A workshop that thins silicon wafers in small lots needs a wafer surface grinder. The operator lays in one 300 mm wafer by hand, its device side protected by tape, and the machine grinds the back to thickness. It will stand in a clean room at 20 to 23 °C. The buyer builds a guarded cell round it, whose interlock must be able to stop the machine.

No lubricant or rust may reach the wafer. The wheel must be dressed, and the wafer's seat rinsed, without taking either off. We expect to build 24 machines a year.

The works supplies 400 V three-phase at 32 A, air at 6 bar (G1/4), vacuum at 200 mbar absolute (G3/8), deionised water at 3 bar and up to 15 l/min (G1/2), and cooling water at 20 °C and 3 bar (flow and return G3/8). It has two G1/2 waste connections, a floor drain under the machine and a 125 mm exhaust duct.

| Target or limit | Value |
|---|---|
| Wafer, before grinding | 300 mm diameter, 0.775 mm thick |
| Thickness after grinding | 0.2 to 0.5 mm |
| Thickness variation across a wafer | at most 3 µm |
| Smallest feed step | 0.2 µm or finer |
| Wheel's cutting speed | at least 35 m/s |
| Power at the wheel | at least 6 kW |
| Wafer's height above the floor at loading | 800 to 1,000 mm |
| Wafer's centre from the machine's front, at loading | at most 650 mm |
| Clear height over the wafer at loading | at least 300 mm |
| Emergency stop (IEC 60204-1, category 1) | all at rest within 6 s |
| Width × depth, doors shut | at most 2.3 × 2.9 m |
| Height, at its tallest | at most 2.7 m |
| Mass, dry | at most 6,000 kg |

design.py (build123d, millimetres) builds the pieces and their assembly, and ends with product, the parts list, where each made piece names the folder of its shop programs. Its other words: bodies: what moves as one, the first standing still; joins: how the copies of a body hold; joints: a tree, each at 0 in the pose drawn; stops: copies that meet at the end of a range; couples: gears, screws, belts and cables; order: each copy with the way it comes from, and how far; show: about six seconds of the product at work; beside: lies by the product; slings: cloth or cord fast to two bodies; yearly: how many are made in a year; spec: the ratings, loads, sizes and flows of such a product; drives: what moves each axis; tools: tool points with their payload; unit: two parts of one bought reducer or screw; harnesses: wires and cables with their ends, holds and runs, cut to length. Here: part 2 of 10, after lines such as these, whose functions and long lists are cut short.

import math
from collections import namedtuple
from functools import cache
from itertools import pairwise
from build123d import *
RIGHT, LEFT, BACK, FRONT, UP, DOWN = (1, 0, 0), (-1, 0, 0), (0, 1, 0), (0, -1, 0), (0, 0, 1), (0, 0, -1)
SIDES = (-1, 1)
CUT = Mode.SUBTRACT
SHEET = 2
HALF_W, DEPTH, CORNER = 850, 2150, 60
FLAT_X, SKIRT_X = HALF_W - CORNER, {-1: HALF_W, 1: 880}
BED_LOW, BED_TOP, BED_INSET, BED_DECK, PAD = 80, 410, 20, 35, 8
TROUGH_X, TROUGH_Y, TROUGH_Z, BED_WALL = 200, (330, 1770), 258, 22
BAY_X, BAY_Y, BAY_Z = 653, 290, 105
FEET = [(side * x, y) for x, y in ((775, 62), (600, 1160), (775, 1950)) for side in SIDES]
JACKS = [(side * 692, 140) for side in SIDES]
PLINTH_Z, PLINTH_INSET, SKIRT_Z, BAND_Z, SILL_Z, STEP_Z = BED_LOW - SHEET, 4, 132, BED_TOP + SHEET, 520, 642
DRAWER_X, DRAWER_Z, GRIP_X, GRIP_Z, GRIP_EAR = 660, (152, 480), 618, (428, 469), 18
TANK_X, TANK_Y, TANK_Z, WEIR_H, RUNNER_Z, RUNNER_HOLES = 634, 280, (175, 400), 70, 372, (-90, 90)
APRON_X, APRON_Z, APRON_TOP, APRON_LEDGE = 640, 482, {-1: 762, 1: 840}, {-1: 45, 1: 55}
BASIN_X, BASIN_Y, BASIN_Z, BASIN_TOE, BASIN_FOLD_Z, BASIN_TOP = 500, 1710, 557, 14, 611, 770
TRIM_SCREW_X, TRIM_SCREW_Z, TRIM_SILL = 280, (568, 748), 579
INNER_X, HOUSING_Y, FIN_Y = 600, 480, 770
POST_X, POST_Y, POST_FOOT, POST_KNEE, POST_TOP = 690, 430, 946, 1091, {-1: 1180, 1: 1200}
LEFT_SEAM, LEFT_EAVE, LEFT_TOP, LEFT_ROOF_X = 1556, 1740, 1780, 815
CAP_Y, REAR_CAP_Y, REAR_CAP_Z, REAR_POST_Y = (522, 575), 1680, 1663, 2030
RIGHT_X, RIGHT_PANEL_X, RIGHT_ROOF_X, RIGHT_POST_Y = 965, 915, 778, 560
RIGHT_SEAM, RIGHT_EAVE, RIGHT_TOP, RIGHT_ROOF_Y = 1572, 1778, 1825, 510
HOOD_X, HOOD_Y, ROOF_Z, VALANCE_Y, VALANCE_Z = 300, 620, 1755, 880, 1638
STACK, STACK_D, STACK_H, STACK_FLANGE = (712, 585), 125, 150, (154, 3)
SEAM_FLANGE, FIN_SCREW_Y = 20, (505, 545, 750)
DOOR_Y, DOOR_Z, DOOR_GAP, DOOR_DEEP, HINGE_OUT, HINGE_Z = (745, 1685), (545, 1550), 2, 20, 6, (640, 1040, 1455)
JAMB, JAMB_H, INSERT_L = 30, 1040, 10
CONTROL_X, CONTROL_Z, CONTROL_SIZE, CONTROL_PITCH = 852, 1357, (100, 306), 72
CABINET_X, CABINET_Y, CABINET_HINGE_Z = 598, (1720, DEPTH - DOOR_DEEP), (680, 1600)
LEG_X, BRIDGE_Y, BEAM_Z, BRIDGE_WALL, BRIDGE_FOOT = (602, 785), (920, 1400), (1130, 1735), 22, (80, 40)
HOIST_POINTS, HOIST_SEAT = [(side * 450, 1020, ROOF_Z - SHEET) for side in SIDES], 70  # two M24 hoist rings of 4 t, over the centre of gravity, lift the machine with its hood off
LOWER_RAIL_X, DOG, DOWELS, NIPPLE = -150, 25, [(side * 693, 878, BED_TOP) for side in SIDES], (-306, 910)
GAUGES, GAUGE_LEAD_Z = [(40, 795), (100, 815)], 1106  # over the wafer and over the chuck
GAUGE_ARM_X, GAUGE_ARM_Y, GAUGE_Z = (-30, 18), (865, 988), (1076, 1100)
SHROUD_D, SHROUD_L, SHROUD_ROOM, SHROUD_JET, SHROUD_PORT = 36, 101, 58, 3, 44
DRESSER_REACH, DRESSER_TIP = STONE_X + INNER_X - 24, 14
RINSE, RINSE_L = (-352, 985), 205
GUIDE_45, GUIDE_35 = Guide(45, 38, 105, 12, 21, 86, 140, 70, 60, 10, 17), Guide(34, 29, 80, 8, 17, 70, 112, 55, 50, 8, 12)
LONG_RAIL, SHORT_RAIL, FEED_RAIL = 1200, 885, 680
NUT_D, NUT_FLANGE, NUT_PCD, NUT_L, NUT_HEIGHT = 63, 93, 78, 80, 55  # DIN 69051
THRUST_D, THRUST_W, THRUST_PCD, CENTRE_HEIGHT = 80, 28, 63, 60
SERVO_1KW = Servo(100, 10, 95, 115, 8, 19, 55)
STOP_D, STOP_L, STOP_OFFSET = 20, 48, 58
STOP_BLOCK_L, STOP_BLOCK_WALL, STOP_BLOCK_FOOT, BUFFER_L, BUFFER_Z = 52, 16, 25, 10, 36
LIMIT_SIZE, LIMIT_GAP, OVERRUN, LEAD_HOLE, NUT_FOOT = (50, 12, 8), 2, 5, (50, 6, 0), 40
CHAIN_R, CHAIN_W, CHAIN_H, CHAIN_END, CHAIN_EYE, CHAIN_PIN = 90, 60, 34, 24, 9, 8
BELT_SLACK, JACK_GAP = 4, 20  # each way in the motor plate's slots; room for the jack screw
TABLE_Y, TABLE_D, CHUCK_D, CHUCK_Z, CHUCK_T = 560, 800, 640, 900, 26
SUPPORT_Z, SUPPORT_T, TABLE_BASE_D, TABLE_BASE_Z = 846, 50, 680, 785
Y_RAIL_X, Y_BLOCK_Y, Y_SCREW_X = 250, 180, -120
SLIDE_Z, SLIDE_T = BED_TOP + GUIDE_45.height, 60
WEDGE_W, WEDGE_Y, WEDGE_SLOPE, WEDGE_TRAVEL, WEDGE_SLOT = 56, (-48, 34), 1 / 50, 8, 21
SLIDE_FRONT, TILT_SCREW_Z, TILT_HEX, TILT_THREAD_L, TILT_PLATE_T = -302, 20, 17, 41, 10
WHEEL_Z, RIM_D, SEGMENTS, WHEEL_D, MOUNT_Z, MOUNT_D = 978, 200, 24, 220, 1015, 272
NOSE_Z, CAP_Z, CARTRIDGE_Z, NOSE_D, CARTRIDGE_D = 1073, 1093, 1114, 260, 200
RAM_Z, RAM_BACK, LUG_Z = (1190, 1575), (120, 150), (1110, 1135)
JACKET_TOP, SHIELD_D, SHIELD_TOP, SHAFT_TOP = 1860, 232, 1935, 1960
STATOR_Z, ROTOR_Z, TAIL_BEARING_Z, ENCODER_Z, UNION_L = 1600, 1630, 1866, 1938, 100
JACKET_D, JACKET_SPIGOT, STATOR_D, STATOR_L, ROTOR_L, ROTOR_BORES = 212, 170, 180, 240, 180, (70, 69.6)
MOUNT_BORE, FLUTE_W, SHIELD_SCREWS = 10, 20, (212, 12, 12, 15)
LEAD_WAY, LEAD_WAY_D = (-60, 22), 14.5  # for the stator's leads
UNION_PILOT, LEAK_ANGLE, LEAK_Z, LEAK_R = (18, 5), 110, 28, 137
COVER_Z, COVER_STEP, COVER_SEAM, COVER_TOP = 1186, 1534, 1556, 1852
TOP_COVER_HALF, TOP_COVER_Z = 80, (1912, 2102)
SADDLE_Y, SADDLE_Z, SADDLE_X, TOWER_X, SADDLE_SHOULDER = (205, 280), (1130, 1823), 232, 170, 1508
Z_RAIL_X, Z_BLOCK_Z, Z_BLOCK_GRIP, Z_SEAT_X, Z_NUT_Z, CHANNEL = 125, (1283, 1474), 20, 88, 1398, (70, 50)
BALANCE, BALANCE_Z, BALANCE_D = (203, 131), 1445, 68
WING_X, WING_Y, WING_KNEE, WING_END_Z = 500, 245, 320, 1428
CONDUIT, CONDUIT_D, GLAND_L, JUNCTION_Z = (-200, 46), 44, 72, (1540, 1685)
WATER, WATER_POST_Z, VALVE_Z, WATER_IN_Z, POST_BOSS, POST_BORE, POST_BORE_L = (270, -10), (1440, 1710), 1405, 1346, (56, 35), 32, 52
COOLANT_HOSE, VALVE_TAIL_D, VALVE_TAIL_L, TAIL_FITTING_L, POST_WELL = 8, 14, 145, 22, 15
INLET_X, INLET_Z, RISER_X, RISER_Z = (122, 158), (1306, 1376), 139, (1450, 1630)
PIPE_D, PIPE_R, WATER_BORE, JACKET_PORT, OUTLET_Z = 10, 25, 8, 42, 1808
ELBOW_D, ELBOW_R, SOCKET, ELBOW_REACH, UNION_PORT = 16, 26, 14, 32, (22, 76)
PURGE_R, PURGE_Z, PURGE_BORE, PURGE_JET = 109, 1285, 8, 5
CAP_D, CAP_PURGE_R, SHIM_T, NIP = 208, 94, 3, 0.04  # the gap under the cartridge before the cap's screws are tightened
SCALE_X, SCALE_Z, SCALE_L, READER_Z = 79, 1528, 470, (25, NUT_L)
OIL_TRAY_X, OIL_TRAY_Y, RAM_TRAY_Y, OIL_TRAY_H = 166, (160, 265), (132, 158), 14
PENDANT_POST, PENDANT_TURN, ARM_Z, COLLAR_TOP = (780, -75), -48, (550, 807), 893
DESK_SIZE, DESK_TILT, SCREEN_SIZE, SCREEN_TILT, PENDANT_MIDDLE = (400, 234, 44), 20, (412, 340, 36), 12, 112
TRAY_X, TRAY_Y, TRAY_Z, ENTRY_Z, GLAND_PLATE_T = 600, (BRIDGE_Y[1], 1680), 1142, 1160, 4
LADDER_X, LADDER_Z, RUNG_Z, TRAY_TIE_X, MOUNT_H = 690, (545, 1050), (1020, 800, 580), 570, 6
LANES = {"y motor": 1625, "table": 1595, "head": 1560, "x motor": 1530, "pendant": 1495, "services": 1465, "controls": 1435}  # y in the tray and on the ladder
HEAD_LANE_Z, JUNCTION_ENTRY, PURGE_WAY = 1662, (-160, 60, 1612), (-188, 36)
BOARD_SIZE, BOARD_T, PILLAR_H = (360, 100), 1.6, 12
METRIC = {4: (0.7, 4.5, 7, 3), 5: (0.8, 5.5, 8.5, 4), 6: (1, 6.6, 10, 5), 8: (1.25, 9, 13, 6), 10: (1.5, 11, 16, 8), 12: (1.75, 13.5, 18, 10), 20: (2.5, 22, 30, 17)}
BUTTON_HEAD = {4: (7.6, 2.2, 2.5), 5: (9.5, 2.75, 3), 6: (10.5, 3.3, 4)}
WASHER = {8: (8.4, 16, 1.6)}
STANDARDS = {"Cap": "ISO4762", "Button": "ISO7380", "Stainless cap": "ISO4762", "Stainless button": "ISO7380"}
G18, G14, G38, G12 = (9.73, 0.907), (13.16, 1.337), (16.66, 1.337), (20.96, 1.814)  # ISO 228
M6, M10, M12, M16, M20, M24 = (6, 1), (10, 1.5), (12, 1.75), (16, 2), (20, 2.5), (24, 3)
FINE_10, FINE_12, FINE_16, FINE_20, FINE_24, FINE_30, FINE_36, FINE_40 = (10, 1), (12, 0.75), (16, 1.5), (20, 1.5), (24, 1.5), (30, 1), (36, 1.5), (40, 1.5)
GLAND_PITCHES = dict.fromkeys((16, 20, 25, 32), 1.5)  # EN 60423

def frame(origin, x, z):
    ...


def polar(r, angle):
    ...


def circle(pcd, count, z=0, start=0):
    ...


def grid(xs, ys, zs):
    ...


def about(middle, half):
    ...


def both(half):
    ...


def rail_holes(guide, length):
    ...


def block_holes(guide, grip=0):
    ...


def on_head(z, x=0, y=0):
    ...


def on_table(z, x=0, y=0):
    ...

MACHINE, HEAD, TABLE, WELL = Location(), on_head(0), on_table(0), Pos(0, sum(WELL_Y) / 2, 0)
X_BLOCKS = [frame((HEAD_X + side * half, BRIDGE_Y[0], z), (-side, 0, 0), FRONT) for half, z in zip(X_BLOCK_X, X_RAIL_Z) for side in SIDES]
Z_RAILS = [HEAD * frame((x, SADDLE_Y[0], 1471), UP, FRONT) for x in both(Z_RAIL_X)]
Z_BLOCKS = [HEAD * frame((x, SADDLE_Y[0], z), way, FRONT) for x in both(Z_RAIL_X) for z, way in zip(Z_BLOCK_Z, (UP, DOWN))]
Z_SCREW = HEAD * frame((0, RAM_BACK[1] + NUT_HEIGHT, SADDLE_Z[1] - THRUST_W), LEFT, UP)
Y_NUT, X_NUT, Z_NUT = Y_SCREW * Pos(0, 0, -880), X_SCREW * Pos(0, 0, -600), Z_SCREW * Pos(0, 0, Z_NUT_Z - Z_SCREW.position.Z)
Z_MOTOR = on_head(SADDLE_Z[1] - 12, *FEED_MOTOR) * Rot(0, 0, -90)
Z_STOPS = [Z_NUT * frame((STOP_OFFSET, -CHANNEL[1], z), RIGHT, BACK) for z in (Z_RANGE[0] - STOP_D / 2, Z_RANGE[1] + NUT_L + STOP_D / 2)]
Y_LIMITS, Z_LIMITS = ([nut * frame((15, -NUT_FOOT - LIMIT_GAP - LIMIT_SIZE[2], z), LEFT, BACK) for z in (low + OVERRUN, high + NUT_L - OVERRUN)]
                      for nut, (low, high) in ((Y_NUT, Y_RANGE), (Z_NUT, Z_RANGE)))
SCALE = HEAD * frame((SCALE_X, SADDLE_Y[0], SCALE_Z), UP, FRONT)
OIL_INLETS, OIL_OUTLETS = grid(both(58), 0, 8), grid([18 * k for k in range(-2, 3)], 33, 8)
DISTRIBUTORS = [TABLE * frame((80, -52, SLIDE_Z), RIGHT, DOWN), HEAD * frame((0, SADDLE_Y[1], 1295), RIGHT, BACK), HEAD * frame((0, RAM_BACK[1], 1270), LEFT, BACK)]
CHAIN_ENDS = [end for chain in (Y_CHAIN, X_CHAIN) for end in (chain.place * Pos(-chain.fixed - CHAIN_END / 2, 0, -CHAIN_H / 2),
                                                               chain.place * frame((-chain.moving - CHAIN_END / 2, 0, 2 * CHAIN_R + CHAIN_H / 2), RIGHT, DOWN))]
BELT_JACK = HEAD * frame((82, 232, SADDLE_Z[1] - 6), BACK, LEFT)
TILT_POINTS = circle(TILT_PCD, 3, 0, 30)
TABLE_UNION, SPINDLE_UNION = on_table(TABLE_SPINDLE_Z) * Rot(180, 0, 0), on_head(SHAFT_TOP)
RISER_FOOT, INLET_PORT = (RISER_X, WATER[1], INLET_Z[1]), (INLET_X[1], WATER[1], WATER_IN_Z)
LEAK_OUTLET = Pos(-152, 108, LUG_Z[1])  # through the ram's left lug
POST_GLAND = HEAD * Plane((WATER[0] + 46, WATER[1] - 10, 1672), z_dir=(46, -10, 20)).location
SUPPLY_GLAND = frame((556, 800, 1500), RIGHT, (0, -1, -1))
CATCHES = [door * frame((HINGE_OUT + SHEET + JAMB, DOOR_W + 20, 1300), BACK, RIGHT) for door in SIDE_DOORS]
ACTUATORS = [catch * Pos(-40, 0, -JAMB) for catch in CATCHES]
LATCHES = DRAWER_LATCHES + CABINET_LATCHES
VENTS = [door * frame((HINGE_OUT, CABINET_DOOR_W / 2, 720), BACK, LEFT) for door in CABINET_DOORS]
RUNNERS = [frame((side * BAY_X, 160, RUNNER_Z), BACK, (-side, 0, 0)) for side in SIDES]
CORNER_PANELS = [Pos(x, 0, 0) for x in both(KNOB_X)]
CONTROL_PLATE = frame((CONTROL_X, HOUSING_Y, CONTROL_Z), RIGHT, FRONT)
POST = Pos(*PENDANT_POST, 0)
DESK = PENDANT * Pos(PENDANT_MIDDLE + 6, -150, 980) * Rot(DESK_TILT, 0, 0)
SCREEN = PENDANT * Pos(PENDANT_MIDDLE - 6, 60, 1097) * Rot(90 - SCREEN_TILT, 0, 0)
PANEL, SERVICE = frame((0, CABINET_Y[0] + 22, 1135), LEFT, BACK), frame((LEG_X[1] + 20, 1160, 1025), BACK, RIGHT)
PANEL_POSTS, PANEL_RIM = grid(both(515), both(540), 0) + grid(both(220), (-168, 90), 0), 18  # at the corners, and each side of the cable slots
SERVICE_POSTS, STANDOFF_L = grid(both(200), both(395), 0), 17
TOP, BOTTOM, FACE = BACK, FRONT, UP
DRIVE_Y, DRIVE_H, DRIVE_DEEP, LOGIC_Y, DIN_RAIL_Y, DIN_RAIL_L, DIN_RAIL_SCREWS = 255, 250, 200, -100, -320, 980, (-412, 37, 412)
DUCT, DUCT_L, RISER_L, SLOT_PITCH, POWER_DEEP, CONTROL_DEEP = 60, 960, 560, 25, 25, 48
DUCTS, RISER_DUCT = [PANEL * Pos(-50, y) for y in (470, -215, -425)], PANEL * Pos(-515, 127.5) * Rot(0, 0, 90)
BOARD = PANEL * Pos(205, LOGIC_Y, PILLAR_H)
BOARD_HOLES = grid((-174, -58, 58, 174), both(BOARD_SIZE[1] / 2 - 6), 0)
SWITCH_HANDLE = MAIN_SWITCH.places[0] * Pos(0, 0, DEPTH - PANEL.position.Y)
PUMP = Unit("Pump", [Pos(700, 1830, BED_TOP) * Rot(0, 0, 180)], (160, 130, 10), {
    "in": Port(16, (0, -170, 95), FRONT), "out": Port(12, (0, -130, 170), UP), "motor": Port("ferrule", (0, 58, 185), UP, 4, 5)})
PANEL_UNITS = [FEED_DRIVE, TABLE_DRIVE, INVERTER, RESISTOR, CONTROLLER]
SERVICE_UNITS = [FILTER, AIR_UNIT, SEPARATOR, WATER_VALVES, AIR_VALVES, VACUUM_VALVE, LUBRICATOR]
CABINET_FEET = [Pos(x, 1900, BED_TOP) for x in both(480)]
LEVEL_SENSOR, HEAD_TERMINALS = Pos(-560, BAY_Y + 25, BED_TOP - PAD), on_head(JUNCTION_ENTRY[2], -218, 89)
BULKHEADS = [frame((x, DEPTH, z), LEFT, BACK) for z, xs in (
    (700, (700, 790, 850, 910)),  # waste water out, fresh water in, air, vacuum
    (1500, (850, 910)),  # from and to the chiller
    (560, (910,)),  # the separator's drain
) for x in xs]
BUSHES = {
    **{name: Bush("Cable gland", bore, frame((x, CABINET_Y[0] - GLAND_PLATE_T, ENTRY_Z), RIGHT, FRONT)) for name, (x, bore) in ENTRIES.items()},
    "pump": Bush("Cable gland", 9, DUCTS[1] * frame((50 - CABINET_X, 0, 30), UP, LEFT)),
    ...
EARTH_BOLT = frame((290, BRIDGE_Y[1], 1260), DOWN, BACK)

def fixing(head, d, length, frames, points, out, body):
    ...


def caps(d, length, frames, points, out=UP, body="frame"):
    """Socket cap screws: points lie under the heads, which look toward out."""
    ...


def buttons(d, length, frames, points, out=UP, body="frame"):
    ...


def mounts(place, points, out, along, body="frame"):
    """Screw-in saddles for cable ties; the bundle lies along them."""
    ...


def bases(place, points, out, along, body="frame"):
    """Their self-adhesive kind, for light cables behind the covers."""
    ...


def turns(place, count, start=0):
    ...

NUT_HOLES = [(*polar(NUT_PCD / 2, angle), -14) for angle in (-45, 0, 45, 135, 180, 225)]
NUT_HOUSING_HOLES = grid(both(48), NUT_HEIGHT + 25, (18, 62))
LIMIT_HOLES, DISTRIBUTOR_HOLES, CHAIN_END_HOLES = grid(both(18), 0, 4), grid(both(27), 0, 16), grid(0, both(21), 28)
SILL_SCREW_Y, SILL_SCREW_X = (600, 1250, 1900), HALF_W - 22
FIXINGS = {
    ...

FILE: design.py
    "chain arm": caps(6, 16, HEAD, grid((141, 159), SADDLE_Y[1] + 3, ROOF_Z + 21), BACK, "saddle"),
    "x distributor": caps(5, 25, DISTRIBUTORS[1], DISTRIBUTOR_HOLES, UP, "saddle"),
    "x nut": caps(8, 30, X_NUT, NUT_HOLES, DOWN, "saddle"),
    "x nut housing": caps(10, 40, X_NUT, grid(both(25), NUT_HEIGHT + 25, (105, 165)), BACK, "saddle"),
    "x blocks": caps(GUIDE_45.tap, 40, X_BLOCKS, block_holes(GUIDE_45, 26), UP, "saddle"),
    "left wing": buttons(6, 12, HEAD, grid(-SADDLE_X - SHEET, WING_Y + 20, (1280, 1470)), LEFT, "saddle"),
    "right wing": buttons(6, 12, HEAD, grid(SADDLE_X + SHEET, WING_Y + 20, (1280, 1470)), RIGHT, "saddle"),
    "wing plate": buttons(4, 8, HEAD, grid(20 - WING_X, WING_Y - 3, (1280, 1370)), FRONT, "saddle"),
    # downfeed
    "z rails": caps(8, 30, Z_RAILS, rail_holes(GUIDE_35, FEED_RAIL), UP, "saddle"),
    "z thrust": caps(6, 40, Z_SCREW, circle(THRUST_PCD, 6, THRUST_W), UP, "saddle"),
    "z upper stop": caps(12, 65, Z_STOPS[1], [(0, 0, STOP_L)], UP, "saddle"),
    "z lower stop": caps(12, 65, Z_STOPS[0], [(0, 0, STOP_L)], UP, "saddle"),
    "z motor": caps(8, 25, Z_MOTOR, circle(SERVO_1KW.pcd, 4, -SERVO_1KW.flange_t, 45), DOWN, "saddle"),
    "z motor plate": caps(8, 30, HEAD, grid((100, 126, 152), 262, SADDLE_Z[1] + WASHER[8][2]), UP, "saddle"),
    "z limits": buttons(4, 12, Z_LIMITS, LIMIT_HOLES, UP, "saddle"),
    "scale": caps(5, 25, SCALE, grid(both(SCALE_L / 2 - 8), 0, 14), UP, "saddle"),
    "oil tray": buttons(5, 10, HEAD, grid(both(OIL_TRAY_X + 11), 237, SADDLE_Z[0] - SHEET), DOWN, "saddle"),
    "belt guard": buttons(5, 10, HEAD, grid(both(35), SADDLE_Y[1] + SHEET, 1805), BACK, "saddle"),
    "cylinder brackets": caps(10, 40, HEAD, grid(both(BALANCE[0]), SADDLE_Y[0] - 20, (1350, 1400)), FRONT, "saddle"),
    "z nut": caps(8, 30, Z_NUT, NUT_HOLES, DOWN, "ram"),
    "z nut housing": caps(10, 40, Z_NUT, NUT_HOUSING_HOLES, BACK, "ram"),
    "z blocks": caps(GUIDE_35.tap, 30, Z_BLOCKS, block_holes(GUIDE_35, Z_BLOCK_GRIP), UP, "ram"),
    "scale reader": caps(4, 25, Z_NUT, grid(-81, 44, (READER_Z[0] + 7, READER_Z[0] + 23)), LEFT, "ram"),
    "z distributor": caps(5, 25, DISTRIBUTORS[2], DISTRIBUTOR_HOLES, UP, "ram"),
    "ram tray": buttons(5, 10, HEAD, grid(both(OIL_TRAY_X + 11), RAM_BACK[1] - 7.5, LUG_Z[0] - SHEET), DOWN, "ram"),
    "inlet block": caps(6, 30, HEAD, grid(INLET_X[0] + 20, about(WATER[1], 9), INLET_Z[0] + 12), RIGHT, "ram"),
    # spindle
    "cartridge": caps(10, 80, on_head(RAM_Z[0]), circle(230, 8, -62, 22.5), DOWN, "ram"),
    "nose cap": caps(6, 30, on_head(CARTRIDGE_Z), circle(178, 6, -14, 30), DOWN, "ram"),
    "jacket": caps(8, 30, on_head(RAM_Z[1]), circle(230, 6, 15), UP, "ram"),
    "end shield": caps(8, 25, on_head(JACKET_TOP), circle(*SHIELD_SCREWS), UP, "ram"),
    "bearing retainer": caps(5, 12, on_head(JACKET_TOP - 10), circle(114, 3), DOWN, "ram"),
    "encoder head": caps(4, 25, on_head(SHIELD_TOP), grid(both(12), -52, 18), UP, "ram"),
    "spindle stay": caps(5, 12, SPINDLE_UNION, grid(68, both(10), SHIELD_TOP - SHAFT_TOP + SHEET), UP, "ram"),
    "spindle union": caps(5, 12, SPINDLE_UNION, grid(0, both(14), UNION_L + SHEET), UP, "ram"),
    "wheel mount": caps(10, 60, on_head(NOSE_Z), circle(90, 6, -42), DOWN, "spindle"),
    "wheel": caps(8, 25, on_head(MOUNT_Z), circle(160, 6, -11, 30), DOWN, "spindle"),
    # head covers
    "lower cover": buttons(5, 10, HEAD, grid(both(84), -145, 1200), FRONT, "ram"),
    "lower cover side": buttons(5, 10, HEAD, grid(-160, -70, (1200, 1545)), LEFT, "ram"),
    "upper cover left": buttons(5, 10, HEAD, grid(-160, (-70, 0), 1566), LEFT, "ram"),
    "upper cover right": buttons(5, 10, HEAD, grid(128, (-50, 50), 1566), RIGHT, "ram"),
    "inspection plate": buttons(4, 8, HEAD, grid(both(22), -148, 1283), FRONT, "ram"),
    "top cover": buttons(4, 8, turns(HEAD, 2), [(TOP_COVER_HALF, 0, 1922)], RIGHT, "ram"),
    "valve box": buttons(5, 10, HEAD, grid(-162, 68, (1315, 1480)), LEFT, "ram"),
    "junction box": caps(5, 12, HEAD, [(-165, 30, 1590), (-165, 52, 1655)], LEFT, "ram"),
    "head terminals": buttons(4, 12, HEAD_TERMINALS, grid(0, 5, both(12)), BACK, "ram"),
    "junction lid": buttons(4, 8, HEAD, grid(-240, (18, 86), (JUNCTION_Z[0] + 8, JUNCTION_Z[1] - 8)), LEFT, "ram"),
    "water bracket": caps(8, 25, HEAD, grid(164, 58, (1325, 1370, 1521)), RIGHT, "ram"),
    "water post": caps(6, 16, HEAD, [*grid(about(WATER[0], 18), 29, 1700), *grid(WATER[0], 29, (1475, 1540))], BACK, "ram"),
    "flow switch": caps(5, 12, HEAD, grid(295, 29, (1285, 1370)), BACK, "ram"),
    # base covers
    "side plinths": buttons(6, 12, MACHINE, grid(both(HALF_W - 32), (250, 1050, 1850), PLINTH_Z), DOWN),
    "end plinths": buttons(6, 12, MACHINE, grid((-550, 0, 550), (32, DEPTH - 32), PLINTH_Z), DOWN),
    "left corner panel": caps(10, 30, CORNER_PANELS[0], grid(both(30), 100, BAND_Z)),
    "right corner panel": caps(10, 30, CORNER_PANELS[1], grid(both(30), 100, BAND_Z + 8)),
    "side bands": caps(6, 16, MACHINE, grid(both(HALF_W - 45), (550, 1300, 2020), BAND_Z + SHEET)),
    "rear band": caps(6, 16, MACHINE, grid((-700, 0, 700), DEPTH - 45, BAND_Z + SHEET)),
    "front bands": caps(6, 16, MACHINE, grid(both(HALF_W - 45), (330, 440), BAND_Z + SHEET)),
    "steps": buttons(5, 10, MACHINE, grid((-SILL_SCREW_X, FLAT_X + 22), (200, 400), SILL_Z + SHEET)),
    "apron left": buttons(5, 10, MACHINE, grid(SHEET - APRON_X, 26, (545, 615)), RIGHT),
    "apron right": buttons(5, 10, MACHINE, grid(APRON_X - SHEET, 26, (545, 615)), LEFT),
    "basin trims": buttons(4, 8, MACHINE, grid(both(BASIN_X + 9), -SHEET, TRIM_SCREW_Z) + grid((0, *both(TRIM_SCREW_X)), -SHEET, TRIM_SCREW_Z[0]), FRONT),
    "drawer grip": buttons(4, 8, MACHINE, grid(both(GRIP_X + GRIP_EAR - 6), 0, about(sum(GRIP_Z) / 2, 14)), FRONT, "drawer"),
    "runners": buttons(6, 12, RUNNERS, grid(RUNNER_HOLES, 0, 2)),
    "tank": buttons(6, 12, RUNNERS, grid(RUNNER_HOLES, 0, BAY_X - TANK_X + SHEET), UP, "drawer"),
    **{f"latch {k + 1}": buttons(5, 10, latch, [(0, 0, -14)], DOWN, f"latch {k + 1}") for k, latch in enumerate(LATCHES)},
    # housings
    "left housing": buttons(5, 10, MACHINE, grid(-SILL_SCREW_X, SILL_SCREW_Y, SILL_Z + SHEET)),
    "right housing": buttons(5, 10, MACHINE, grid(SILL_SCREW_X, SILL_SCREW_Y, SILL_Z + SHEET)),
    "front cap": buttons(5, 10, MACHINE, grid((-770, -645), CAP_Y[1] + 16, LEFT_TOP)),
    "rear cap": buttons(5, 10, MACHINE, grid((-770, -645), REAR_CAP_Y - 16, LEFT_TOP)),
    "left rear panel": buttons(5, 10, MACHINE, grid(18 - HALF_W, REAR_POST_Y - SHEET, (700, 1500)), FRONT),
    "corner post front": buttons(5, 10, MACHINE, grid(RIGHT_PANEL_X - SHEET, HOUSING_Y + 18, (600, 1540)), LEFT),
    "corner post side": buttons(5, 10, MACHINE, grid(RIGHT_X - 16, RIGHT_POST_Y + SHEET, (800, 1350)), BACK),
    "shoulder foot": buttons(5, 10, MACHINE, grid(RIGHT_X - 20, (620, 1250, 1950), RIGHT_SEAM - SHEET), DOWN),
    "shoulder top": buttons(5, 10, MACHINE, grid(RIGHT_ROOF_X - SHEET, (720, 1250, 1950), RIGHT_TOP - 22), LEFT),
    "lap strip": buttons(4, 8, MACHINE, grid(INNER_X, FIN_SCREW_Y, POST_TOP[1] + 11), LEFT),
    "exhaust stub": buttons(4, 8, Pos(*STACK, RIGHT_TOP), circle(STACK_FLANGE[0] - 12, 4, STACK_FLANGE[1], 45)),
    "control plate": buttons(4, 8, CONTROL_PLATE, grid(both(42), both(145), 3)),
    **{f"{side} catch": caps(4, 25, catch, grid(0, both(20), 12)) for side, catch in zip(("left", "right"), CATCHES)},
    **{f"{side} actuator": buttons(4, 12, place, grid(0, both(20), -SHEET), DOWN, f"{side} door") for side, place in zip(("left", "right"), ACTUATORS)},
    "valance": buttons(6, 12, MACHINE, [(x, VALANCE_Y, z) for x, z in ((-395, 1742), (-302, 1742), (-302, 1654), (240, 1698))], FRONT),
    "roof": buttons(6, 12, MACHINE, grid((-500, 0, 250), 1360, ROOF_Z)),
    "hood": buttons(6, 12, MACHINE, grid(HOOD_X - 18, (960, 1300), ROOF_Z + SHEET)),
    # cabinet and services
    "cabinet feet": caps(8, 16, CABINET_FEET, grid(10, both(140), 3)),
    "cabinet": caps(6, 16, CABINET_FEET, grid(0, both(100), SILL_Z - BED_TOP + SHEET)),
    "mullion foot": buttons(5, 10, MACHINE, grid(both(18), CABINET_Y[1] - 22, SILL_Z), DOWN),
    "mullion head": buttons(5, 10, MACHINE, grid(both(18), CABINET_Y[1] - 22, ROOF_Z)),
    "panel": caps(8, 16, PANEL, PANEL_POSTS),
    "service plate": caps(8, 40, SERVICE, SERVICE_POSTS),
    "din rail": buttons(5, 10, PANEL, grid(DIN_RAIL_SCREWS, DIN_RAIL_Y, 1)),
    "ducts": buttons(5, 10, DUCTS, grid((40 - DUCT_L / 2, 0, DUCT_L / 2 - 40), 0, 2)),
    "riser duct": buttons(5, 10, RISER_DUCT, grid(both(RISER_L / 2 - 40), 0, 2)),
    **{unit.name: caps(5, 12, unit.places, grid(0, both(unit.size[1] / 2 + 10), 3)) for unit in PANEL_UNITS + SERVICE_UNITS},
    "board pillars": fixing("Board pillar", 4, 6, BOARD * Pos(0, 0, -PILLAR_H), BOARD_HOLES, UP, "frame"),
    "board": buttons(4, 8, BOARD * Pos(0, 0, BOARD_T), BOARD_HOLES),
    "pump": caps(8, 25, PUMP.places, grid(both(68), both(50), 10)),
    "level sensor": buttons(6, 12, LEVEL_SENSOR, grid(both(16), 0, 4)),
    "cable tray": buttons(6, 12, MACHINE, grid((-560, -300, 300, 560), BRIDGE_Y[1] + SHEET, TRAY_Z + 36), BACK),
    "cable ladder": buttons(6, 12, MACHINE, grid(LADDER_X - 22, BRIDGE_Y[1] + SHEET, RUNG_Z), BACK),
    **{f"vent {k + 1}": buttons(4, 12, vent, [(-95, -95, 8), (95, 95, 8)], UP, f"cabinet door {k + 1}") for k, vent in enumerate(VENTS)},
    "switch handle": buttons(4, 8, SWITCH_HANDLE, [(-24, -24, 4), (24, 24, 4)], UP, "cabinet door 1"),
    # pendant
    "pendant arm": caps(8, 25, MACHINE, grid((705, 760), 10, (565, 620)), BACK),
    "arm plate": buttons(6, 20, MACHINE, grid(669, -12, (545, 622)), FRONT),
    "collar": caps(6, 80, POST, circle(86, 4, ARM_Z[1] + 68, 45)),
    "keepers": caps(5, 20, turns(POST, 3, 60), [(48, 0, COLLAR_TOP - 7)], RIGHT),
    "desk plate": caps(6, 16, DESK, grid((-165, -20), (110, 185), -DESK_SIZE[2]), UP, "pendant"),
    "desk": caps(5, 12, DESK, grid(both(186), (14, DESK_SIZE[1] - 14), -DESK_SIZE[2] - 4), DOWN, "pendant"),
    "neck": caps(6, 16, DESK, grid((-100, 88), DESK_SIZE[1] - 5, -26), FRONT, "pendant"),
    "bezel": buttons(6, 20, SCREEN, grid((-60, 72), 10, -24), BACK, "pendant"),
    "screen back": buttons(4, 8, SCREEN, grid(both(199), (20, 320), -SCREEN_SIZE[2] - SHEET), DOWN, "pendant"),
    # cable ties on the bed
    "trough": mounts(MACHINE, grid(150, (1420, 1200), TROUGH_Z), UP, FRONT),
    "y limit leads": mounts(MACHINE, [(30, 1110, TROUGH_Z), *grid(-40, (900, 620), TROUGH_Z)], UP, FRONT),
    "table on deck": mounts(MACHINE, grid((490, 300), LANES["table"], BED_TOP - PAD), UP, LEFT),
    "y motor on deck": mounts(MACHINE, grid((490, 240), 1642, BED_TOP - PAD), UP, LEFT),
    "suction": mounts(MACHINE, grid(550, (540, 1200, 1850), BED_TOP - PAD), UP, BACK),
    "pendant on deck": mounts(MACHINE, grid(750, (680, 380), BED_TOP - PAD), UP, FRONT),
    "level on deck": mounts(MACHINE, grid(-700, (740, 520), BED_TOP - PAD), UP, FRONT),
    "sill": mounts(MACHINE, grid(855, (1850, 1600), SILL_Z + SHEET), UP, FRONT),
    # on the bridge
    "head lane": mounts(MACHINE, grid(LEG_X[1], (1340, 1000), 1570), RIGHT, FRONT),
    "x motor lane": mounts(MACHINE, grid(LEG_X[1], (1340, 1060), 1650), RIGHT, FRONT),
    "controls lane": mounts(MACHINE, grid(LEG_X[1], (1340, 1000), 1715), RIGHT, FRONT),
    "pendant lane": mounts(MACHINE, grid(LEG_X[1], (1320, 970), 480), RIGHT, FRONT),
    "left lane": mounts(MACHINE, grid(-LEG_X[1], (1340, 1000), 1150), LEFT, FRONT),
    "left leg": mounts(MACHINE, grid(-750, BRIDGE_Y[0] + 5, (1000, 650)), FRONT, DOWN),
    "hose lane": mounts(MACHINE, grid((620, 200), BRIDGE_Y[1], 1430), BACK, LEFT),
    "rinse lane": mounts(MACHINE, [(-260, BRIDGE_Y[1], 1430)], BACK, LEFT),
    "saddle lane": mounts(MACHINE, grid(0, BRIDGE_Y[1], (1360, 1580)), BACK, UP),
    "over the roof": mounts(MACHINE, [(-110, 1250, ROOF_Z)], UP, LEFT),
    "x limit leads": mounts(MACHINE, grid((-270, -50), BRIDGE_Y[0] + 5, 1410), FRONT, RIGHT),
    # on the slides
    "under the slide": mounts(on_table(SLIDE_Z), grid(104, (142, 60), 0), DOWN, FRONT, "slide"),
    "on the slide": mounts(on_table(SLIDE_Z), [(40, 290, SLIDE_T)], UP, FRONT, "slide"),
    "rear blocks' oil": mounts(on_table(SLIDE_Z), grid(both(212), 0, 0), DOWN, BACK, "slide"),
    "left blocks' oil": mounts(on_table(SLIDE_Z), grid(0, (-135, -115), 0), DOWN, LEFT, "slide"),
    "over the screw": mounts(on_table(SLIDE_Z), [(Y_SCREW_X, -66, 0), (Y_SCREW_X - 30, -52, 0)], DOWN, LEFT, "slide"),
    "down the saddle": mounts(HEAD, [(-70, SADDLE_Y[1], 1715), *grid(-30, SADDLE_Y[1], (1625, 1545)), (0, SADDLE_Y[1], 1450)], BACK, DOWN, "saddle"),
    "z limit leads": mounts(HEAD, grid(35, SADDLE_Y[1], (1375, 1690)), BACK, DOWN, "saddle"),
    "across the saddle": mounts(HEAD, grid((65, 130), SADDLE_Y[1], 1555), BACK, RIGHT, "saddle"),
    "saddle oil": mounts(HEAD, grid((-215, -78, 78), SADDLE_Y[1], 1390), BACK, UP, "saddle"),
    "cross nut's oil": mounts(HEAD, [(-150, SADDLE_Y[1], 1275)], BACK, LEFT, "saddle"),
    "left cylinder's air": mounts(HEAD, [(-150, SADDLE_Y[1], 1660)], BACK, LEFT, "saddle"),
    "beside the saddle": bases(HEAD, [(-TOWER_X, 225, 1590)], LEFT, DOWN, "saddle"),
    "behind the post": mounts(HEAD, [(195, 29, HEAD_LANE_Z)], BACK, LEFT, "ram"),
    "flow switch lead": mounts(HEAD, [(205, 29, 1460)], BACK, DOWN, "ram"),
    "down the ram": bases(HEAD, grid(106, RAM_BACK[0], (1532, 1416)), FRONT, DOWN, "ram"),
    "leak hose": bases(HEAD, grid(-106, RAM_BACK[0], (1532, 1416)), FRONT, DOWN, "ram"),
    "ram oil": mounts(HEAD, [(81, RAM_BACK[1], 1305)], BACK, DOWN, "ram"),
    # on the plates and covers
    "riser corners": mounts(RISER_DUCT, grid(both(RISER_L / 2 + 16), -15, 0), UP, RIGHT),
    "cell lead": mounts(PANEL, grid(500, (0, 350), 0), UP, TOP),
    "service lane": mounts(SERVICE, grid((205, 20), 10, 0), UP, LEFT),
    "supply hoses": mounts(SERVICE, grid((-65, 50, 210), -330, 0), UP, BACK),
    "lamp lead": bases(MACHINE, [(-LEG_X[0], 700, 1112)], LEFT, FRONT),
    "on the jamb": bases(CATCHES[0], [(0, -90, 0)], UP, BACK),
    "coolant hoses": bases(MACHINE, [(RIGHT_X - SHEET - JAMB, DOOR_Y[1] + 20, BULKHEADS[4].position.Z)], LEFT, FRONT),
    "separator drain": bases(MACHINE, grid(905, 1700, SILL_Z + SHEET), UP, BACK),
    "behind the controls": bases(MACHINE, [(CONTROL_X - 47, HOUSING_Y + SHEET, 1555)], BACK, DOWN),
    "in the console": bases(DESK, [(-65, 130, -DESK_SIZE[2])], UP, RIGHT, "pendant"),
    "fan lead": bases(MACHINE, [(SHEET - CABINET_X, 2050, 860)], RIGHT, DOWN),
    "fan lead on door": bases(MACHINE, [(-480, DEPTH - SHEET, 860)], FRONT, UP, "cabinet door 1"),
}

# Screws that water, slurry or mist reach are stainless, A4-80
WET_FIXINGS = ("deck", "bellows on deck", "bellows on coaming", "table skirt", "chuck support", "clamp ring", "liners", "left liner plate", "right liner plate", "stone tray",
               "left inner wall", "right inner wall", "splash hangers", "splash plate", "gauge bracket", "tunnel wall", "dresser base", "dresser arm", "lamp housing", "lamp",
               "cartridge", "nose cap", "wheel mount", "wheel", "lower cover", "lower cover side", "basin trims", "drawer grip", "lap strip", "runners", "tank", "level sensor",
               "floor hatch", "wall hatch", "oil tray", "ram tray", "oil gutter",
               "inlet block", "supply block", "service plate", "left corner panel", "right corner panel")
FIXINGS |= {name: FIXINGS[name]._replace(head=f"Stainless {FIXINGS[name].head.lower()}") for name in WET_FIXINGS}

# Where an M5 screw goes into a 2 mm cover, it has a clinch nut: how far that lies under the head, and the covers, in the order of the screws
CLINCHED = {
    "bellows on deck": (4, "Deck"), "bellows on coaming": (4, "Coaming front"), "liners": (4, "Left basin side", "Right basin side"),
    "x chain": (30, "Chain tray"), "valve box": (4, "Lower head cover"), "junction box": (7, "Upper head cover"),
    "steps": (4, "Left front band", "Right front band"), "apron left": (4, "Left step"), "apron right": (4, "Right step"),
    "left housing": (4, "Left band"), "right housing": (4, "Right band"), "left rear panel": (4, "Left rear panel"),
    "corner post front": (4, "Corner post"), "corner post side": (4, "Corner post"), "shoulder foot": (4, "Shoulder"), "shoulder top": (4, "Shoulder"),
    "mullion foot": (4, "Mullion"), "mullion head": (4, "Mullion"),
}
CLINCH_HOLE = 6.4
Clinch = namedtuple("Clinch", "cover place body")
CLINCH_NUTS = [Clinch(covers[k * len(covers) // len(FIXINGS[name].places)], place * frame((0, 0, -grip), RIGHT, DOWN), FIXINGS[name].body)
               for name, (grip, *covers) in CLINCHED.items() for k, place in enumerate(FIXINGS[name].places)]

BED_TIES = ("trough", "y limit leads", "table on deck", "y motor on deck", "suction", "pendant on deck", "level on deck")
BRIDGE_TIES = ("head lane", "x motor lane", "controls lane", "pendant lane", "left lane", "left leg", "hose lane", "rinse lane", "saddle lane", "x limit leads")
SLIDE_TIES = ("under the slide", "on the slide", "rear blocks' oil", "left blocks' oil", "over the screw")
SADDLE_TIES = ("down the saddle", "across the saddle", "z limit leads", "saddle oil", "cross nut's oil", "left cylinder's air")

# Tapped holes for feet, ports, glands and eye bolts, in each piece's own frame: thread, mouths, way in, depth
TAPPINGS = {
    "Bed": [(M24, [(x, y, BED_LOW) for x, y in FEET], UP, 60), (M16, [(x, y, BED_LOW) for x, y in JACKS], UP, 52)],
    "Table slide": [(FINE_30, TILT_POINTS[:1], UP, SLIDE_T), (M20, [(x, y, SLIDE_T) for x, y, _ in TILT_POINTS[1:]], DOWN, 32),
                    (M12, [(0, -150, SLIDE_T), *grid(both(165), 60, SLIDE_T)], DOWN, 24)],
    "Table spindle": [(FINE_16, [(0, 0, UNION_PILOT[1])], UP, 18)],
    "Stop block": [(M6, [(0, 0, BUFFER_Z)], RIGHT, STOP_BLOCK_WALL)],
    "Tilt wedge": [(FINE_10, [(0, WEDGE_Y[0], TILT_SCREW_Z)], BACK, 32)],
    "Rinse pipe": [(M6, [(0, 0, -RINSE_L)], UP, 7)],
    "Chuck support": [(M10, circle(680, 3, CHUCK_Z - CHUCK_T - SUPPORT_Z), DOWN, 18)],
    "Bridge": [(FINE_16, [(*RINSE, BEAM_Z[0])], UP, BRIDGE_WALL), (M10, [(*NIPPLE, ROOF_Z - 5)], DOWN, 14),
               (FINE_20, [BUSHES[name].place.position for name in ("wet room", "gauge air")], UP, BRIDGE_WALL),
               (M6, [EARTH_BOLT.position], FRONT, 12), (M24, HOIST_POINTS, DOWN, 40)],
    "Gauge bracket": [(FINE_24, [(x, y, GAUGE_Z[1]) for x, y in GAUGES], DOWN, 24)],
    "Gauge shroud": [(FINE_24, [(0, 0, 0)], DOWN, 10), (G18, [(-SHROUD_D / 2, 0, -SHROUD_PORT)], RIGHT, 9)],
    "Dresser arm": [(M6, [(0, 0, DRESSER_REACH + DRESSER_TIP)], DOWN, 11)],
    "Supply block": [(FINE_40, [SUPPLY_GLAND.position], -Plane(SUPPLY_GLAND).z_dir, 14.2)],
    "Saddle": [(M12, [(-125, 245, SADDLE_Z[1])], DOWN, 24)],
    "Feed motor plate": [(M6, [(HEAD.inverse() * BELT_JACK).position], RIGHT, 20)],
    "Cylinder bracket": [(FINE_36, [(0, 0, 0)], DOWN, 20)],
    "Ram": [(G18, [(-INLET_X[1], 0, PURGE_Z)], RIGHT, 10), (M12, grid(both(125), sum(RAM_BACK) / 2, COVER_SEAM - 6), DOWN, 24),
            (FINE_12, [(LEAK_OUTLET.position.X, LEAK_OUTLET.position.Y, LUG_Z[0])], UP, LUG_Z[1] - LUG_Z[0])],
    "Inlet block": [(G38, [INLET_PORT], LEFT, 11), (G14, [RISER_FOOT], DOWN, 11)],
    "Spindle shaft": [(FINE_16, [(0, 0, SHAFT_TOP - NOSE_Z - UNION_PILOT[1])], DOWN, 18)],
    "Nose cap": [(M6, [(-CAP_D / 2, 0, 10)], RIGHT, 8)],
    "Wheel mount": [(FINE_16, [(0, 0, -6)], UP, 18)],
    "Motor jacket": [(G14, [(*polar(JACKET_D / 2, JACKET_PORT), z - RAM_Z[1]) for z in (RISER_Z[1], OUTLET_Z)], (*polar(-1, JACKET_PORT), 0), 17)],
    "End shield": [(FINE_16, [(*LEAD_WAY, SHIELD_TOP - JACKET_TOP)], DOWN, 12)],
    "Junction box": [(FINE_40, [(*CONDUIT, JUNCTION_Z[1])], DOWN, 10)],
    "Valve tail": [(FINE_10, [(0, 0, VALVE_TAIL_L)], DOWN, 10)],
    "Water post": [(FINE_20, [(0, 0, 0)], UP, 14), (FINE_40, [POST_GLAND.position - on_head(WATER_POST_Z[0], *WATER).position], -Plane(POST_GLAND).z_dir, 10)],
}


def screw_name(joint):
    return f"{joint.head} screw M{joint.d}x{joint.length}" if joint.head in STANDARDS else joint.head


def screw_copies(name):
    """The copies of one screwed joint; screws of one size are numbered through all joints."""
    joint, earlier = FIXINGS[name], list(FIXINGS.values())[:list(FIXINGS).index(name)]
    first = sum(len(other.places) for other in earlier if screw_name(other) == screw_name(joint))
    return [f"{screw_name(joint)}-{first + k + 1}" for k in range(len(joint.places))]


# ---------------------------------------------------------------- features

def block(xs, ys, zs, mode=Mode.ADD):
    """A box between two values on each axis."""
    with Locations(tuple(sum(span) / 2 for span in (xs, ys, zs))):
        Box(*(abs(b - a) for a, b in (xs, ys, zs)), mode=mode)


def oblong(us, vs):
    return [(us[0], vs[0]), (us[1], vs[0]), (us[1], vs[1]), (us[0], vs[1])]


def octagon(us, vs, corner):
    (u0, u1), (v0, v1) = us, vs
    return [(u0 + corner, v0), (u1 - corner, v0), (u1, v0 + corner), (u1, v1 - corner), (u1 - corner, v1), (u0 + corner, v1), (u0, v1 - corner), (u0, v0 + corner)]


def prism(axis, outline, span, mode=Mode.ADD, radius=0):
    """A sketch extruded along an axis; the outline is (y, z) for "x", (x, z) for "y" and (x, y) for "z", with a corner's own radius as a third number."""
    (low, high), outline = sorted(span), [tuple(corner) for corner in outline]
    plane = {"x": Plane.YZ.offset(low), "y": Plane.XZ.offset(-high), "z": Plane.XY.offset(low)}[axis]
    with BuildSketch(plane) as sketch:
        Polygon(*[corner[:2] for corner in outline], align=None)
        if radius:
            fillet(sketch.vertices(), radius)
        for u, v, own in [corner for corner in outline if any(corner[2:])]:
            fillet(sketch.vertices().sort_by_distance((u, v))[0], own)
    extrude(sketch.sketch, high - low, dir=plane.z_dir, mode=mode)


def rods(d, points, way, length, mode=Mode.ADD):
    """Round bosses, or holes, that start at the points."""
    add([Solid.make_cylinder(d / 2, length, Plane(at, z_dir=way)) for at in points], mode=mode)


def disc(d, zs, mode=Mode.ADD):
    rods(d, [(0, 0, zs[0])], UP, zs[1] - zs[0], mode)


def drilled(d, at, way, depth):
    """A hole that ends in the drill's point."""
    rods(d, [at], way, depth, CUT)
    add(Solid.make_cone(d / 2, 0, 0.3 * d, Plane(Vector(at) + Vector(way) * depth, z_dir=way)), mode=CUT)


def turned(profile, mode=Mode.ADD, edge=0):
    """A sketch of (diameter, z) revolved about z; edge: the chamfer on its square outside corners."""
    points = [Vector(d / 2, z) for d, z in profile]
    sense, outline = normal_of(points).Z, []
    for a, b, c in zip(points[-1:] + points, points, points[1:] + points[:1]):
        into, out = b - a, c - b
        square = edge and b.X and min(into.length, out.length) > 2.5 * edge and into.normalized().cross(out.normalized()).Z * sense > 0.999
        outline += [b - into.normalized() * edge, b + out.normalized() * edge] if square else [b]
    with BuildSketch(Plane.XZ) as sketch:
        Polygon(*outline, align=None)
    revolve(sketch.sketch, Axis.Z, mode=mode)


def cored(xs, ys, zs, radius):
    """A room in a casting, with all its corners filleted."""
    (x0, x1), (y0, y1), (z0, z1) = (sorted(span) for span in (xs, ys, zs))
    room = Solid.make_box(x1 - x0, y1 - y0, z1 - z0, Plane((x0, y0, z0)))
    add(room.fillet(radius, room.edges()), mode=CUT)


def steps(z, *lands):
    """A stepped profile from z: each land is a diameter and the z at which it ends."""
    profile = []
    for d, end in lands:
        profile += [(d, z), (d, end)]
        z = end
    return profile


def hexagon(across, zs, mode=Mode.ADD):
    prism("z", [polar(across / math.sqrt(3), 60 * k) for k in range(6)], zs, mode)


def seats(part, name, place):
    """Those screws of a joint that reach the piece, in the piece's own frame."""
    joint, box = FIXINGS[name], part.part.bounding_box(optimal=False)
    found = []
    for seat in (place.inverse() * screw for screw in joint.places):
        head, tip = seat.position, (seat * Pos(0, 0, -joint.length)).position
        if all(min(a, b) < high + 0.1 and max(a, b) > low - 0.1 for a, b, low, high in zip(head, tip, box.min, box.max)):
            found.append(Plane(seat))
    return found


def clearance(part, *names, at=MACHINE, sunk=0):
    """Clearance holes for these joints, counterbored so far above the heads' seats."""
    for name in names:
        joint, planes = FIXINGS[name], seats(part, name, at)
        _, hole, head, _ = METRIC[joint.d]
        add([Solid.make_cylinder(hole / 2, joint.length + 1, plane.reverse()) for plane in planes], mode=CUT)
        if sunk:
            add([Solid.make_cylinder(math.ceil(head * 1.1) / 2, sunk, plane) for plane in planes], mode=CUT)


def tapped(part, *names, at=MACHINE):
    """Tapped holes for these joints: thread two pitches past the screw's tip, core hole three more; or the holes for their clinch nuts."""
    for name in names:
        joint, planes = FIXINGS[name], seats(part, name, at)
        pitch = METRIC[joint.d][0]
        hole = Solid.make_cylinder(joint.d / 2, joint.length + 2 * pitch) + Solid.make_cylinder((joint.d - pitch) / 2, joint.length + 5 * pitch)
        if name in CLINCHED:
            hole = Solid.make_cylinder(CLINCH_HOLE / 2, joint.length)
        add([plane.reverse().location * hole for plane in planes], mode=CUT)


def core_size(size):
    d, pitch = size
    return round(d - pitch, 1)


def threaded(piece):
    """The piece's further tapped holes, each with its core hole three pitches deeper."""
    for (d, pitch), mouths, way, depth in TAPPINGS[piece]:
        rods(d, mouths, way, depth, CUT)
        rods(core_size((d, pitch)), mouths, way, depth + 3 * pitch, CUT)


def insert_places(*names):
    """Of the heat-set inserts under a sheet's screws."""
    return [place * Pos(0, 0, -SHEET) for name in names for place in FIXINGS[name].places]


def insert_holes(name):
    rods(FIXINGS[name].d + 1, [place.position for place in insert_places(name)], DOWN, INSERT_L, CUT)


def bush_hole(bush):
    """A gland's thread, or a grommet's seat."""
    return bush.bore + 6 if bush.kind == "Grommet" else next(d for d in GLAND_PITCHES if d >= bush.bore + 7)


def bushed(*names, at=MACHINE, deep=10):
    for name in names:
        seat = Plane(at.inverse() * BUSHES[name].place)
        rods(bush_hole(BUSHES[name]), [seat.origin], -seat.z_dir, deep, CUT)


def tie_slots(places):
    """A pair of slots for a cable tie at each place; the bundle lies along x."""
    with Locations(places), GridLocations(0, 12, 1, 2):
        Box(12, 4, 3 * SHEET, mode=CUT)


def slotted(name, at, angle):
    """Slots for a motor plate's screws, along its belt."""
    joint = FIXINGS[name]
    heads = [(at.inverse() * place).position for place in joint.places]
    with BuildSketch(Plane.XY.offset(heads[0].Z)) as sketch:
        with Locations([(head.X, head.Y) for head in heads]):
            SlotCenterToCenter(2 * BELT_SLACK, METRIC[joint.d][1], angle)
    extrude(sketch.sketch, -joint.length, mode=CUT)


def panel(axis, at, outline):
    """A flat face of a sheet piece, square to an axis."""
    return [{"x": (at, u, v), "y": (u, at, v), "z": (u, v, at)}[axis] for u, v in outline]


def strip(axis, section, span):
    """The faces of a folded section that runs along an axis."""
    return [panel(axis, span[0], [a, b]) + panel(axis, span[1], [b, a]) for a, b in zip(section, section[1:])]


def relieved(a, b, gap=4):
    """An edge shortened at both ends, for a flange between blunt corners."""
    step = (Vector(b) - Vector(a)).normalized() * gap
    return [tuple(Vector(a) + step)[:2], tuple(Vector(b) - step)[:2]]


def sides_of(loop):
    return list(zip(loop, loop[1:] + loop[:1]))


def normal_of(loop):
    return sum((a.cross(b) for a, b in sides_of(loop)), Vector()).normalized()


def common_edge(first, second):
    """Where two faces meet: both ends in the first one's sense, and whether the second runs the same way."""
    for a, b in sides_of(first):
        way = (b - a).normalized()
        for c, d in sides_of(second):
            if max((c - a).cross(way).length, (d - a).cross(way).length) < 1e-4:
                low, high = sorted(((c - a).dot(way), (d - a).dot(way)))
                low, high = max(low, 0), min(high, (b - a).length)
                if high - low > 1:
                    return a + way * low, a + way * high, (d - c).dot(way) > 0
    return None


def folded(faces, inward, t=SHEET, radius=None):
    """Sheet metal from a base flange and its edge flanges, with the metal toward inward from the first face.
    Each face is bent from the first earlier one that it meets, with an inside radius of t unless one is given; other meeting edges are open corners."""
    def flat(points):
        return Face(Wire.make_polygon(points))

    loops, radius = [[Vector(at) for at in face] for face in faces], radius or t
    if normal_of(loops[0]).dot(Vector(inward)) > 0:
        loops[0].reverse()
    meetings = []
    for k in range(1, len(loops)):
        for n, (j, (a, b, same)) in enumerate([(j, edge) for j in range(k) if (edge := common_edge(loops[j], loops[k]))]):
            if n == 0 and same:
                loops[k].reverse()
            meetings.append((j, k, a, b, n == 0))
    normals, flats, bends = [normal_of(loop) for loop in loops], [flat(loop) for loop in loops], []
    for j, k, a, b, bent in meetings:
        way, angle = (b - a).normalized(), normals[j].get_angle(normals[k])
        outer = way.cross(normals[k]).dot(normals[j]) < 0
        setback = (t * outer + radius * bent) * math.tan(math.radians(angle / 2)) + 0.15 * (not bent)
        for i, into in ((j, normals[j].cross(way)), (k, way.cross(normals[k]))):
            p, q = a - way * 2 * t, b + way * 2 * t
            flats[i] = max((flats[i] - flat([p - into * t, q - into * t, q + into * setback, p + into * setback])).faces(), key=lambda face: face.area)
        if bent:
            bends.append((j, k, a, b, angle, outer, setback))
    solids = [Solid.extrude(face, normal * -t) for face, normal in zip(flats, normals)]
    for j, k, a, b, angle, outer, setback in bends:
        way, normal = (b - a).normalized(), normals[j]
        runs = [[(Vector(v) - a).dot(way) for v in flats[i].vertices() if abs((Vector(v) - a).cross(way).length - setback) < 1e-4] for i in (j, k)]
        p, q = (a + normal.cross(way) * setback + way * s for s in (max(0, *map(min, runs)), min((b - a).length, *map(max, runs))))
        hinge = Axis(p - normal * (radius + t), way) if outer else Axis(p + normal * radius, -way)
        solids.append(Solid.revolve(flat([p, q, q - normal * t, p - normal * t]), angle, hinge))
    add(solids[0].fuse(*solids[1:], tol=1e-4) if bends else solids[0])


def handed(side):
    """Turns the right-hand piece drawn so far into the left-hand one."""
    if side < 0:
        mirror(about=Plane.YZ, mode=Mode.REPLACE)


# ---------------------------------------------------------------- standard and bought parts

@cache
def make_screw(head, d, length):
    with BuildPart() as part:
        if STANDARDS[head] == "ISO4762":
            (_, _, across, key), high = METRIC[d], d
            crown = [(across, 0.9 * d), (across - 0.2 * d, d)]
        else:
            across, high, key = BUTTON_HEAD[d]
            crown = [(across, 0.15 * high), (0.85 * across, 0.55 * high), (0.5 * across, high)]
        turned([(0, -length), (d - 1, -length), (d, 0.5 - length), (d, 0), (across, 0), *crown, (0, high)])
        hexagon(key, (0.45 * high, high), CUT)
    return part.part


def screws(head, d, length):
    return [place * make_screw(head, d, length) for joint in FIXINGS.values() if joint[:3] == (head, d, length) for place in joint.places]


@cache
def make_ring(bore, outside, width):
    """A bearing ring, washer, spacer or sleeve."""
    with BuildPart() as part:
        turned(oblong((bore, outside), (0, width)))
    return part.part


@cache
def make_circlip(groove, band, thick):
    """For a bore."""
    with BuildPart() as part:
        turned(oblong((groove - 2 * band, groove), (0, thick)))
        block((0, groove), both(groove / 10), (0, thick), CUT)
        rods(2.5, [(*polar((groove - band) / 2 - 0.5, angle), 0) for angle in both(19)], UP, thick, CUT)
    return part.part


@cache
def make_nut(d, across, high):
    with BuildPart() as part:
        hexagon(across, (0, high))
        turned([(d, 0), (across, 0), (1.16 * across, 0.1 * high), (1.16 * across, 0.9 * high), (across, high), (d, high)], Mode.INTERSECT)
    return part.part


@cache
def make_locknut(d, outside, high):
    with BuildPart() as part:
        turned(oblong((d, outside), (0, high)))
        with PolarLocations(outside / 2, 4):
            Box(5, 6, 2 * high, mode=CUT)
    return part.part


@cache
def make_dowel(d, length):
    with BuildPart() as part:
        disc(d, (0, length))
        chamfer(part.edges().filter_by(GeomType.CIRCLE), d / 10)
    return part.part


@cache
def make_set_screw(d, length):
    with BuildPart() as part:
        turned([(0, -length), (d - 1.2, -length), (d, 0.6 - length), (d, 0), (0, 0)])
        hexagon(d / 2, (-0.39 * length, 0), CUT)
    return part.part


@cache
def make_o_ring(bore, cord):
    with BuildPart() as part:
        Torus((bore + cord) / 2, cord / 2)
    return part.part


@cache
def make_clinch_nut():
    with BuildPart() as part:
        turned([(5, -1.4), *steps(-1.4, (CLINCH_HOLE + 0.08, 0), (8.7, 3)), (5, 3)])
    return part.part


def washers(name):
    size = WASHER[FIXINGS[name].d]
    return [place * Pos(0, 0, -size[2]) * make_ring(*size) for place in FIXINGS[name].places]


@cache
def make_jack_screw():
    with BuildPart() as part:
        turned([(0, -30), (5, -30), (6, -29.5), (6, 0), (0, 0)])
        hexagon(10, (0, 4))
    return part.part


@cache
def make_pipe_fitting(port, pipe, across, stud=9):
    """A straight compression fitting; the pipe stands on a shoulder in its nut."""
    with BuildPart() as part:
        turned([(0, -stud), *steps(-stud, (port[0], 0), (pipe + 4, SOCKET)), (0, SOCKET)])
        for zs in ((0, 7), (SOCKET - 2, SOCKET + 14)):
            hexagon(across, zs)
        turned([(0, -stud), *steps(-stud, (min(WATER_BORE, round(port[0]) - 5), SOCKET - 4), (pipe - 3, SOCKET), (pipe, SOCKET + 14)), (0, SOCKET + 14)], CUT)
    return part.part


@cache
def make_elbow_fitting(port, pipe, across, reach, stud):
    """Screwed in along z, with its outlet along x."""
    body, bore, mouth = across - 2, min(pipe - 2, round(0.6 * port[0])), 2 * pipe + 8
    with BuildPart() as part:
        turned([(0, -stud), *steps(-stud, (port[0], 0), (body - 2, reach)), (0, reach)])
        hexagon(across, (0, across / 3))
        prism("z", oblong(both(body / 2), both(body / 2)), about(reach, body / 2), radius=2)
        rods(body - 1, [(0, 0, reach)], RIGHT, mouth)
        disc(bore, (-stud, reach + bore / 2 + 0.5), CUT)
        rods(bore - 0.2, [(0, 0, reach)], RIGHT, mouth, CUT)
        rods(pipe, [(mouth / 2, 0, reach)], RIGHT, mouth, CUT)
    return part.part


@cache
def make_distributor():
    """Five metering pistons with outlets along y; either end is the inlet, and the other is plugged."""
    with BuildPart() as part:
        block(both(46), both(11), (0, 16))
        rods(11, OIL_OUTLETS, FRONT, 22)
        rods(12, OIL_INLETS[:1], RIGHT, math.dist(*OIL_INLETS))
        rods(METRIC[5][1], DISTRIBUTOR_HOLES, DOWN, 16, CUT)
    return part.part


@cache
def make_limit_switch():
    long, wide, high = LIMIT_SIZE
    with BuildPart() as part:
        block(both(long / 2), both(wide / 2), (0, high))
        clearance(part, "y limits", at=Y_LIMITS[0], sunk=high)
    return part.part


def make_chain(chain):
    """Side bands with a cross bar above and below at each link"""
    with BuildPart() as part:
        with BuildLine(Plane.XZ) as way:
            Line((-chain.fixed, 0), (0, 0))
            ThreePointArc((0, 0), (CHAIN_R, CHAIN_R), (0, 2 * CHAIN_R))
            Line((0, 2 * CHAIN_R), (-chain.moving, 2 * CHAIN_R))
        path = way.wire()
        with BuildSketch(Plane.YZ.offset(-chain.fixed)):
            with GridLocations(CHAIN_W - 7, 0, 2, 1):
                Rectangle(7, CHAIN_H)
        sweep(path=path)
        links = round(path.length / 35)
        stations = [Plane(path @ ((k + 0.5) / links), x_dir=BACK, z_dir=path % ((k + 0.5) / links)) for k in range(links)]
        with Locations(stations), GridLocations(0, CHAIN_H - 6, 1, 2):
            Box(CHAIN_W - 7, 4, 14)
        rods(CHAIN_PIN + 0.2, [(CHAIN_EYE - chain.fixed, -CHAIN_W / 2, 0), (CHAIN_EYE - chain.moving, -CHAIN_W / 2, 2 * CHAIN_R)], BACK, CHAIN_W, CUT)
    return part.part


@cache
def make_chain_end():
    """The end link, with a clamp for the cables; its two pins stand in the eyes of the chain's side bands."""
    eye, band = CHAIN_END / 2 + CHAIN_EYE, CHAIN_W / 2 - 7
    with BuildPart() as part:
        block(both(CHAIN_END / 2), both(CHAIN_W / 2), (0, CHAIN_H))
        for side in SIDES:
            block((0, eye + 8), (side * (band - 3), side * band), about(CHAIN_H / 2, 10))
            rods(CHAIN_PIN, [(eye, side * band, CHAIN_H / 2)], (0, side, 0), 7)
        rods(20.5, [(-CHAIN_END / 2, 0, CHAIN_H / 2)], RIGHT, CHAIN_END, CUT)
        clearance(part, "y chain", at=CHAIN_ENDS[0], sunk=8)
    return part.part
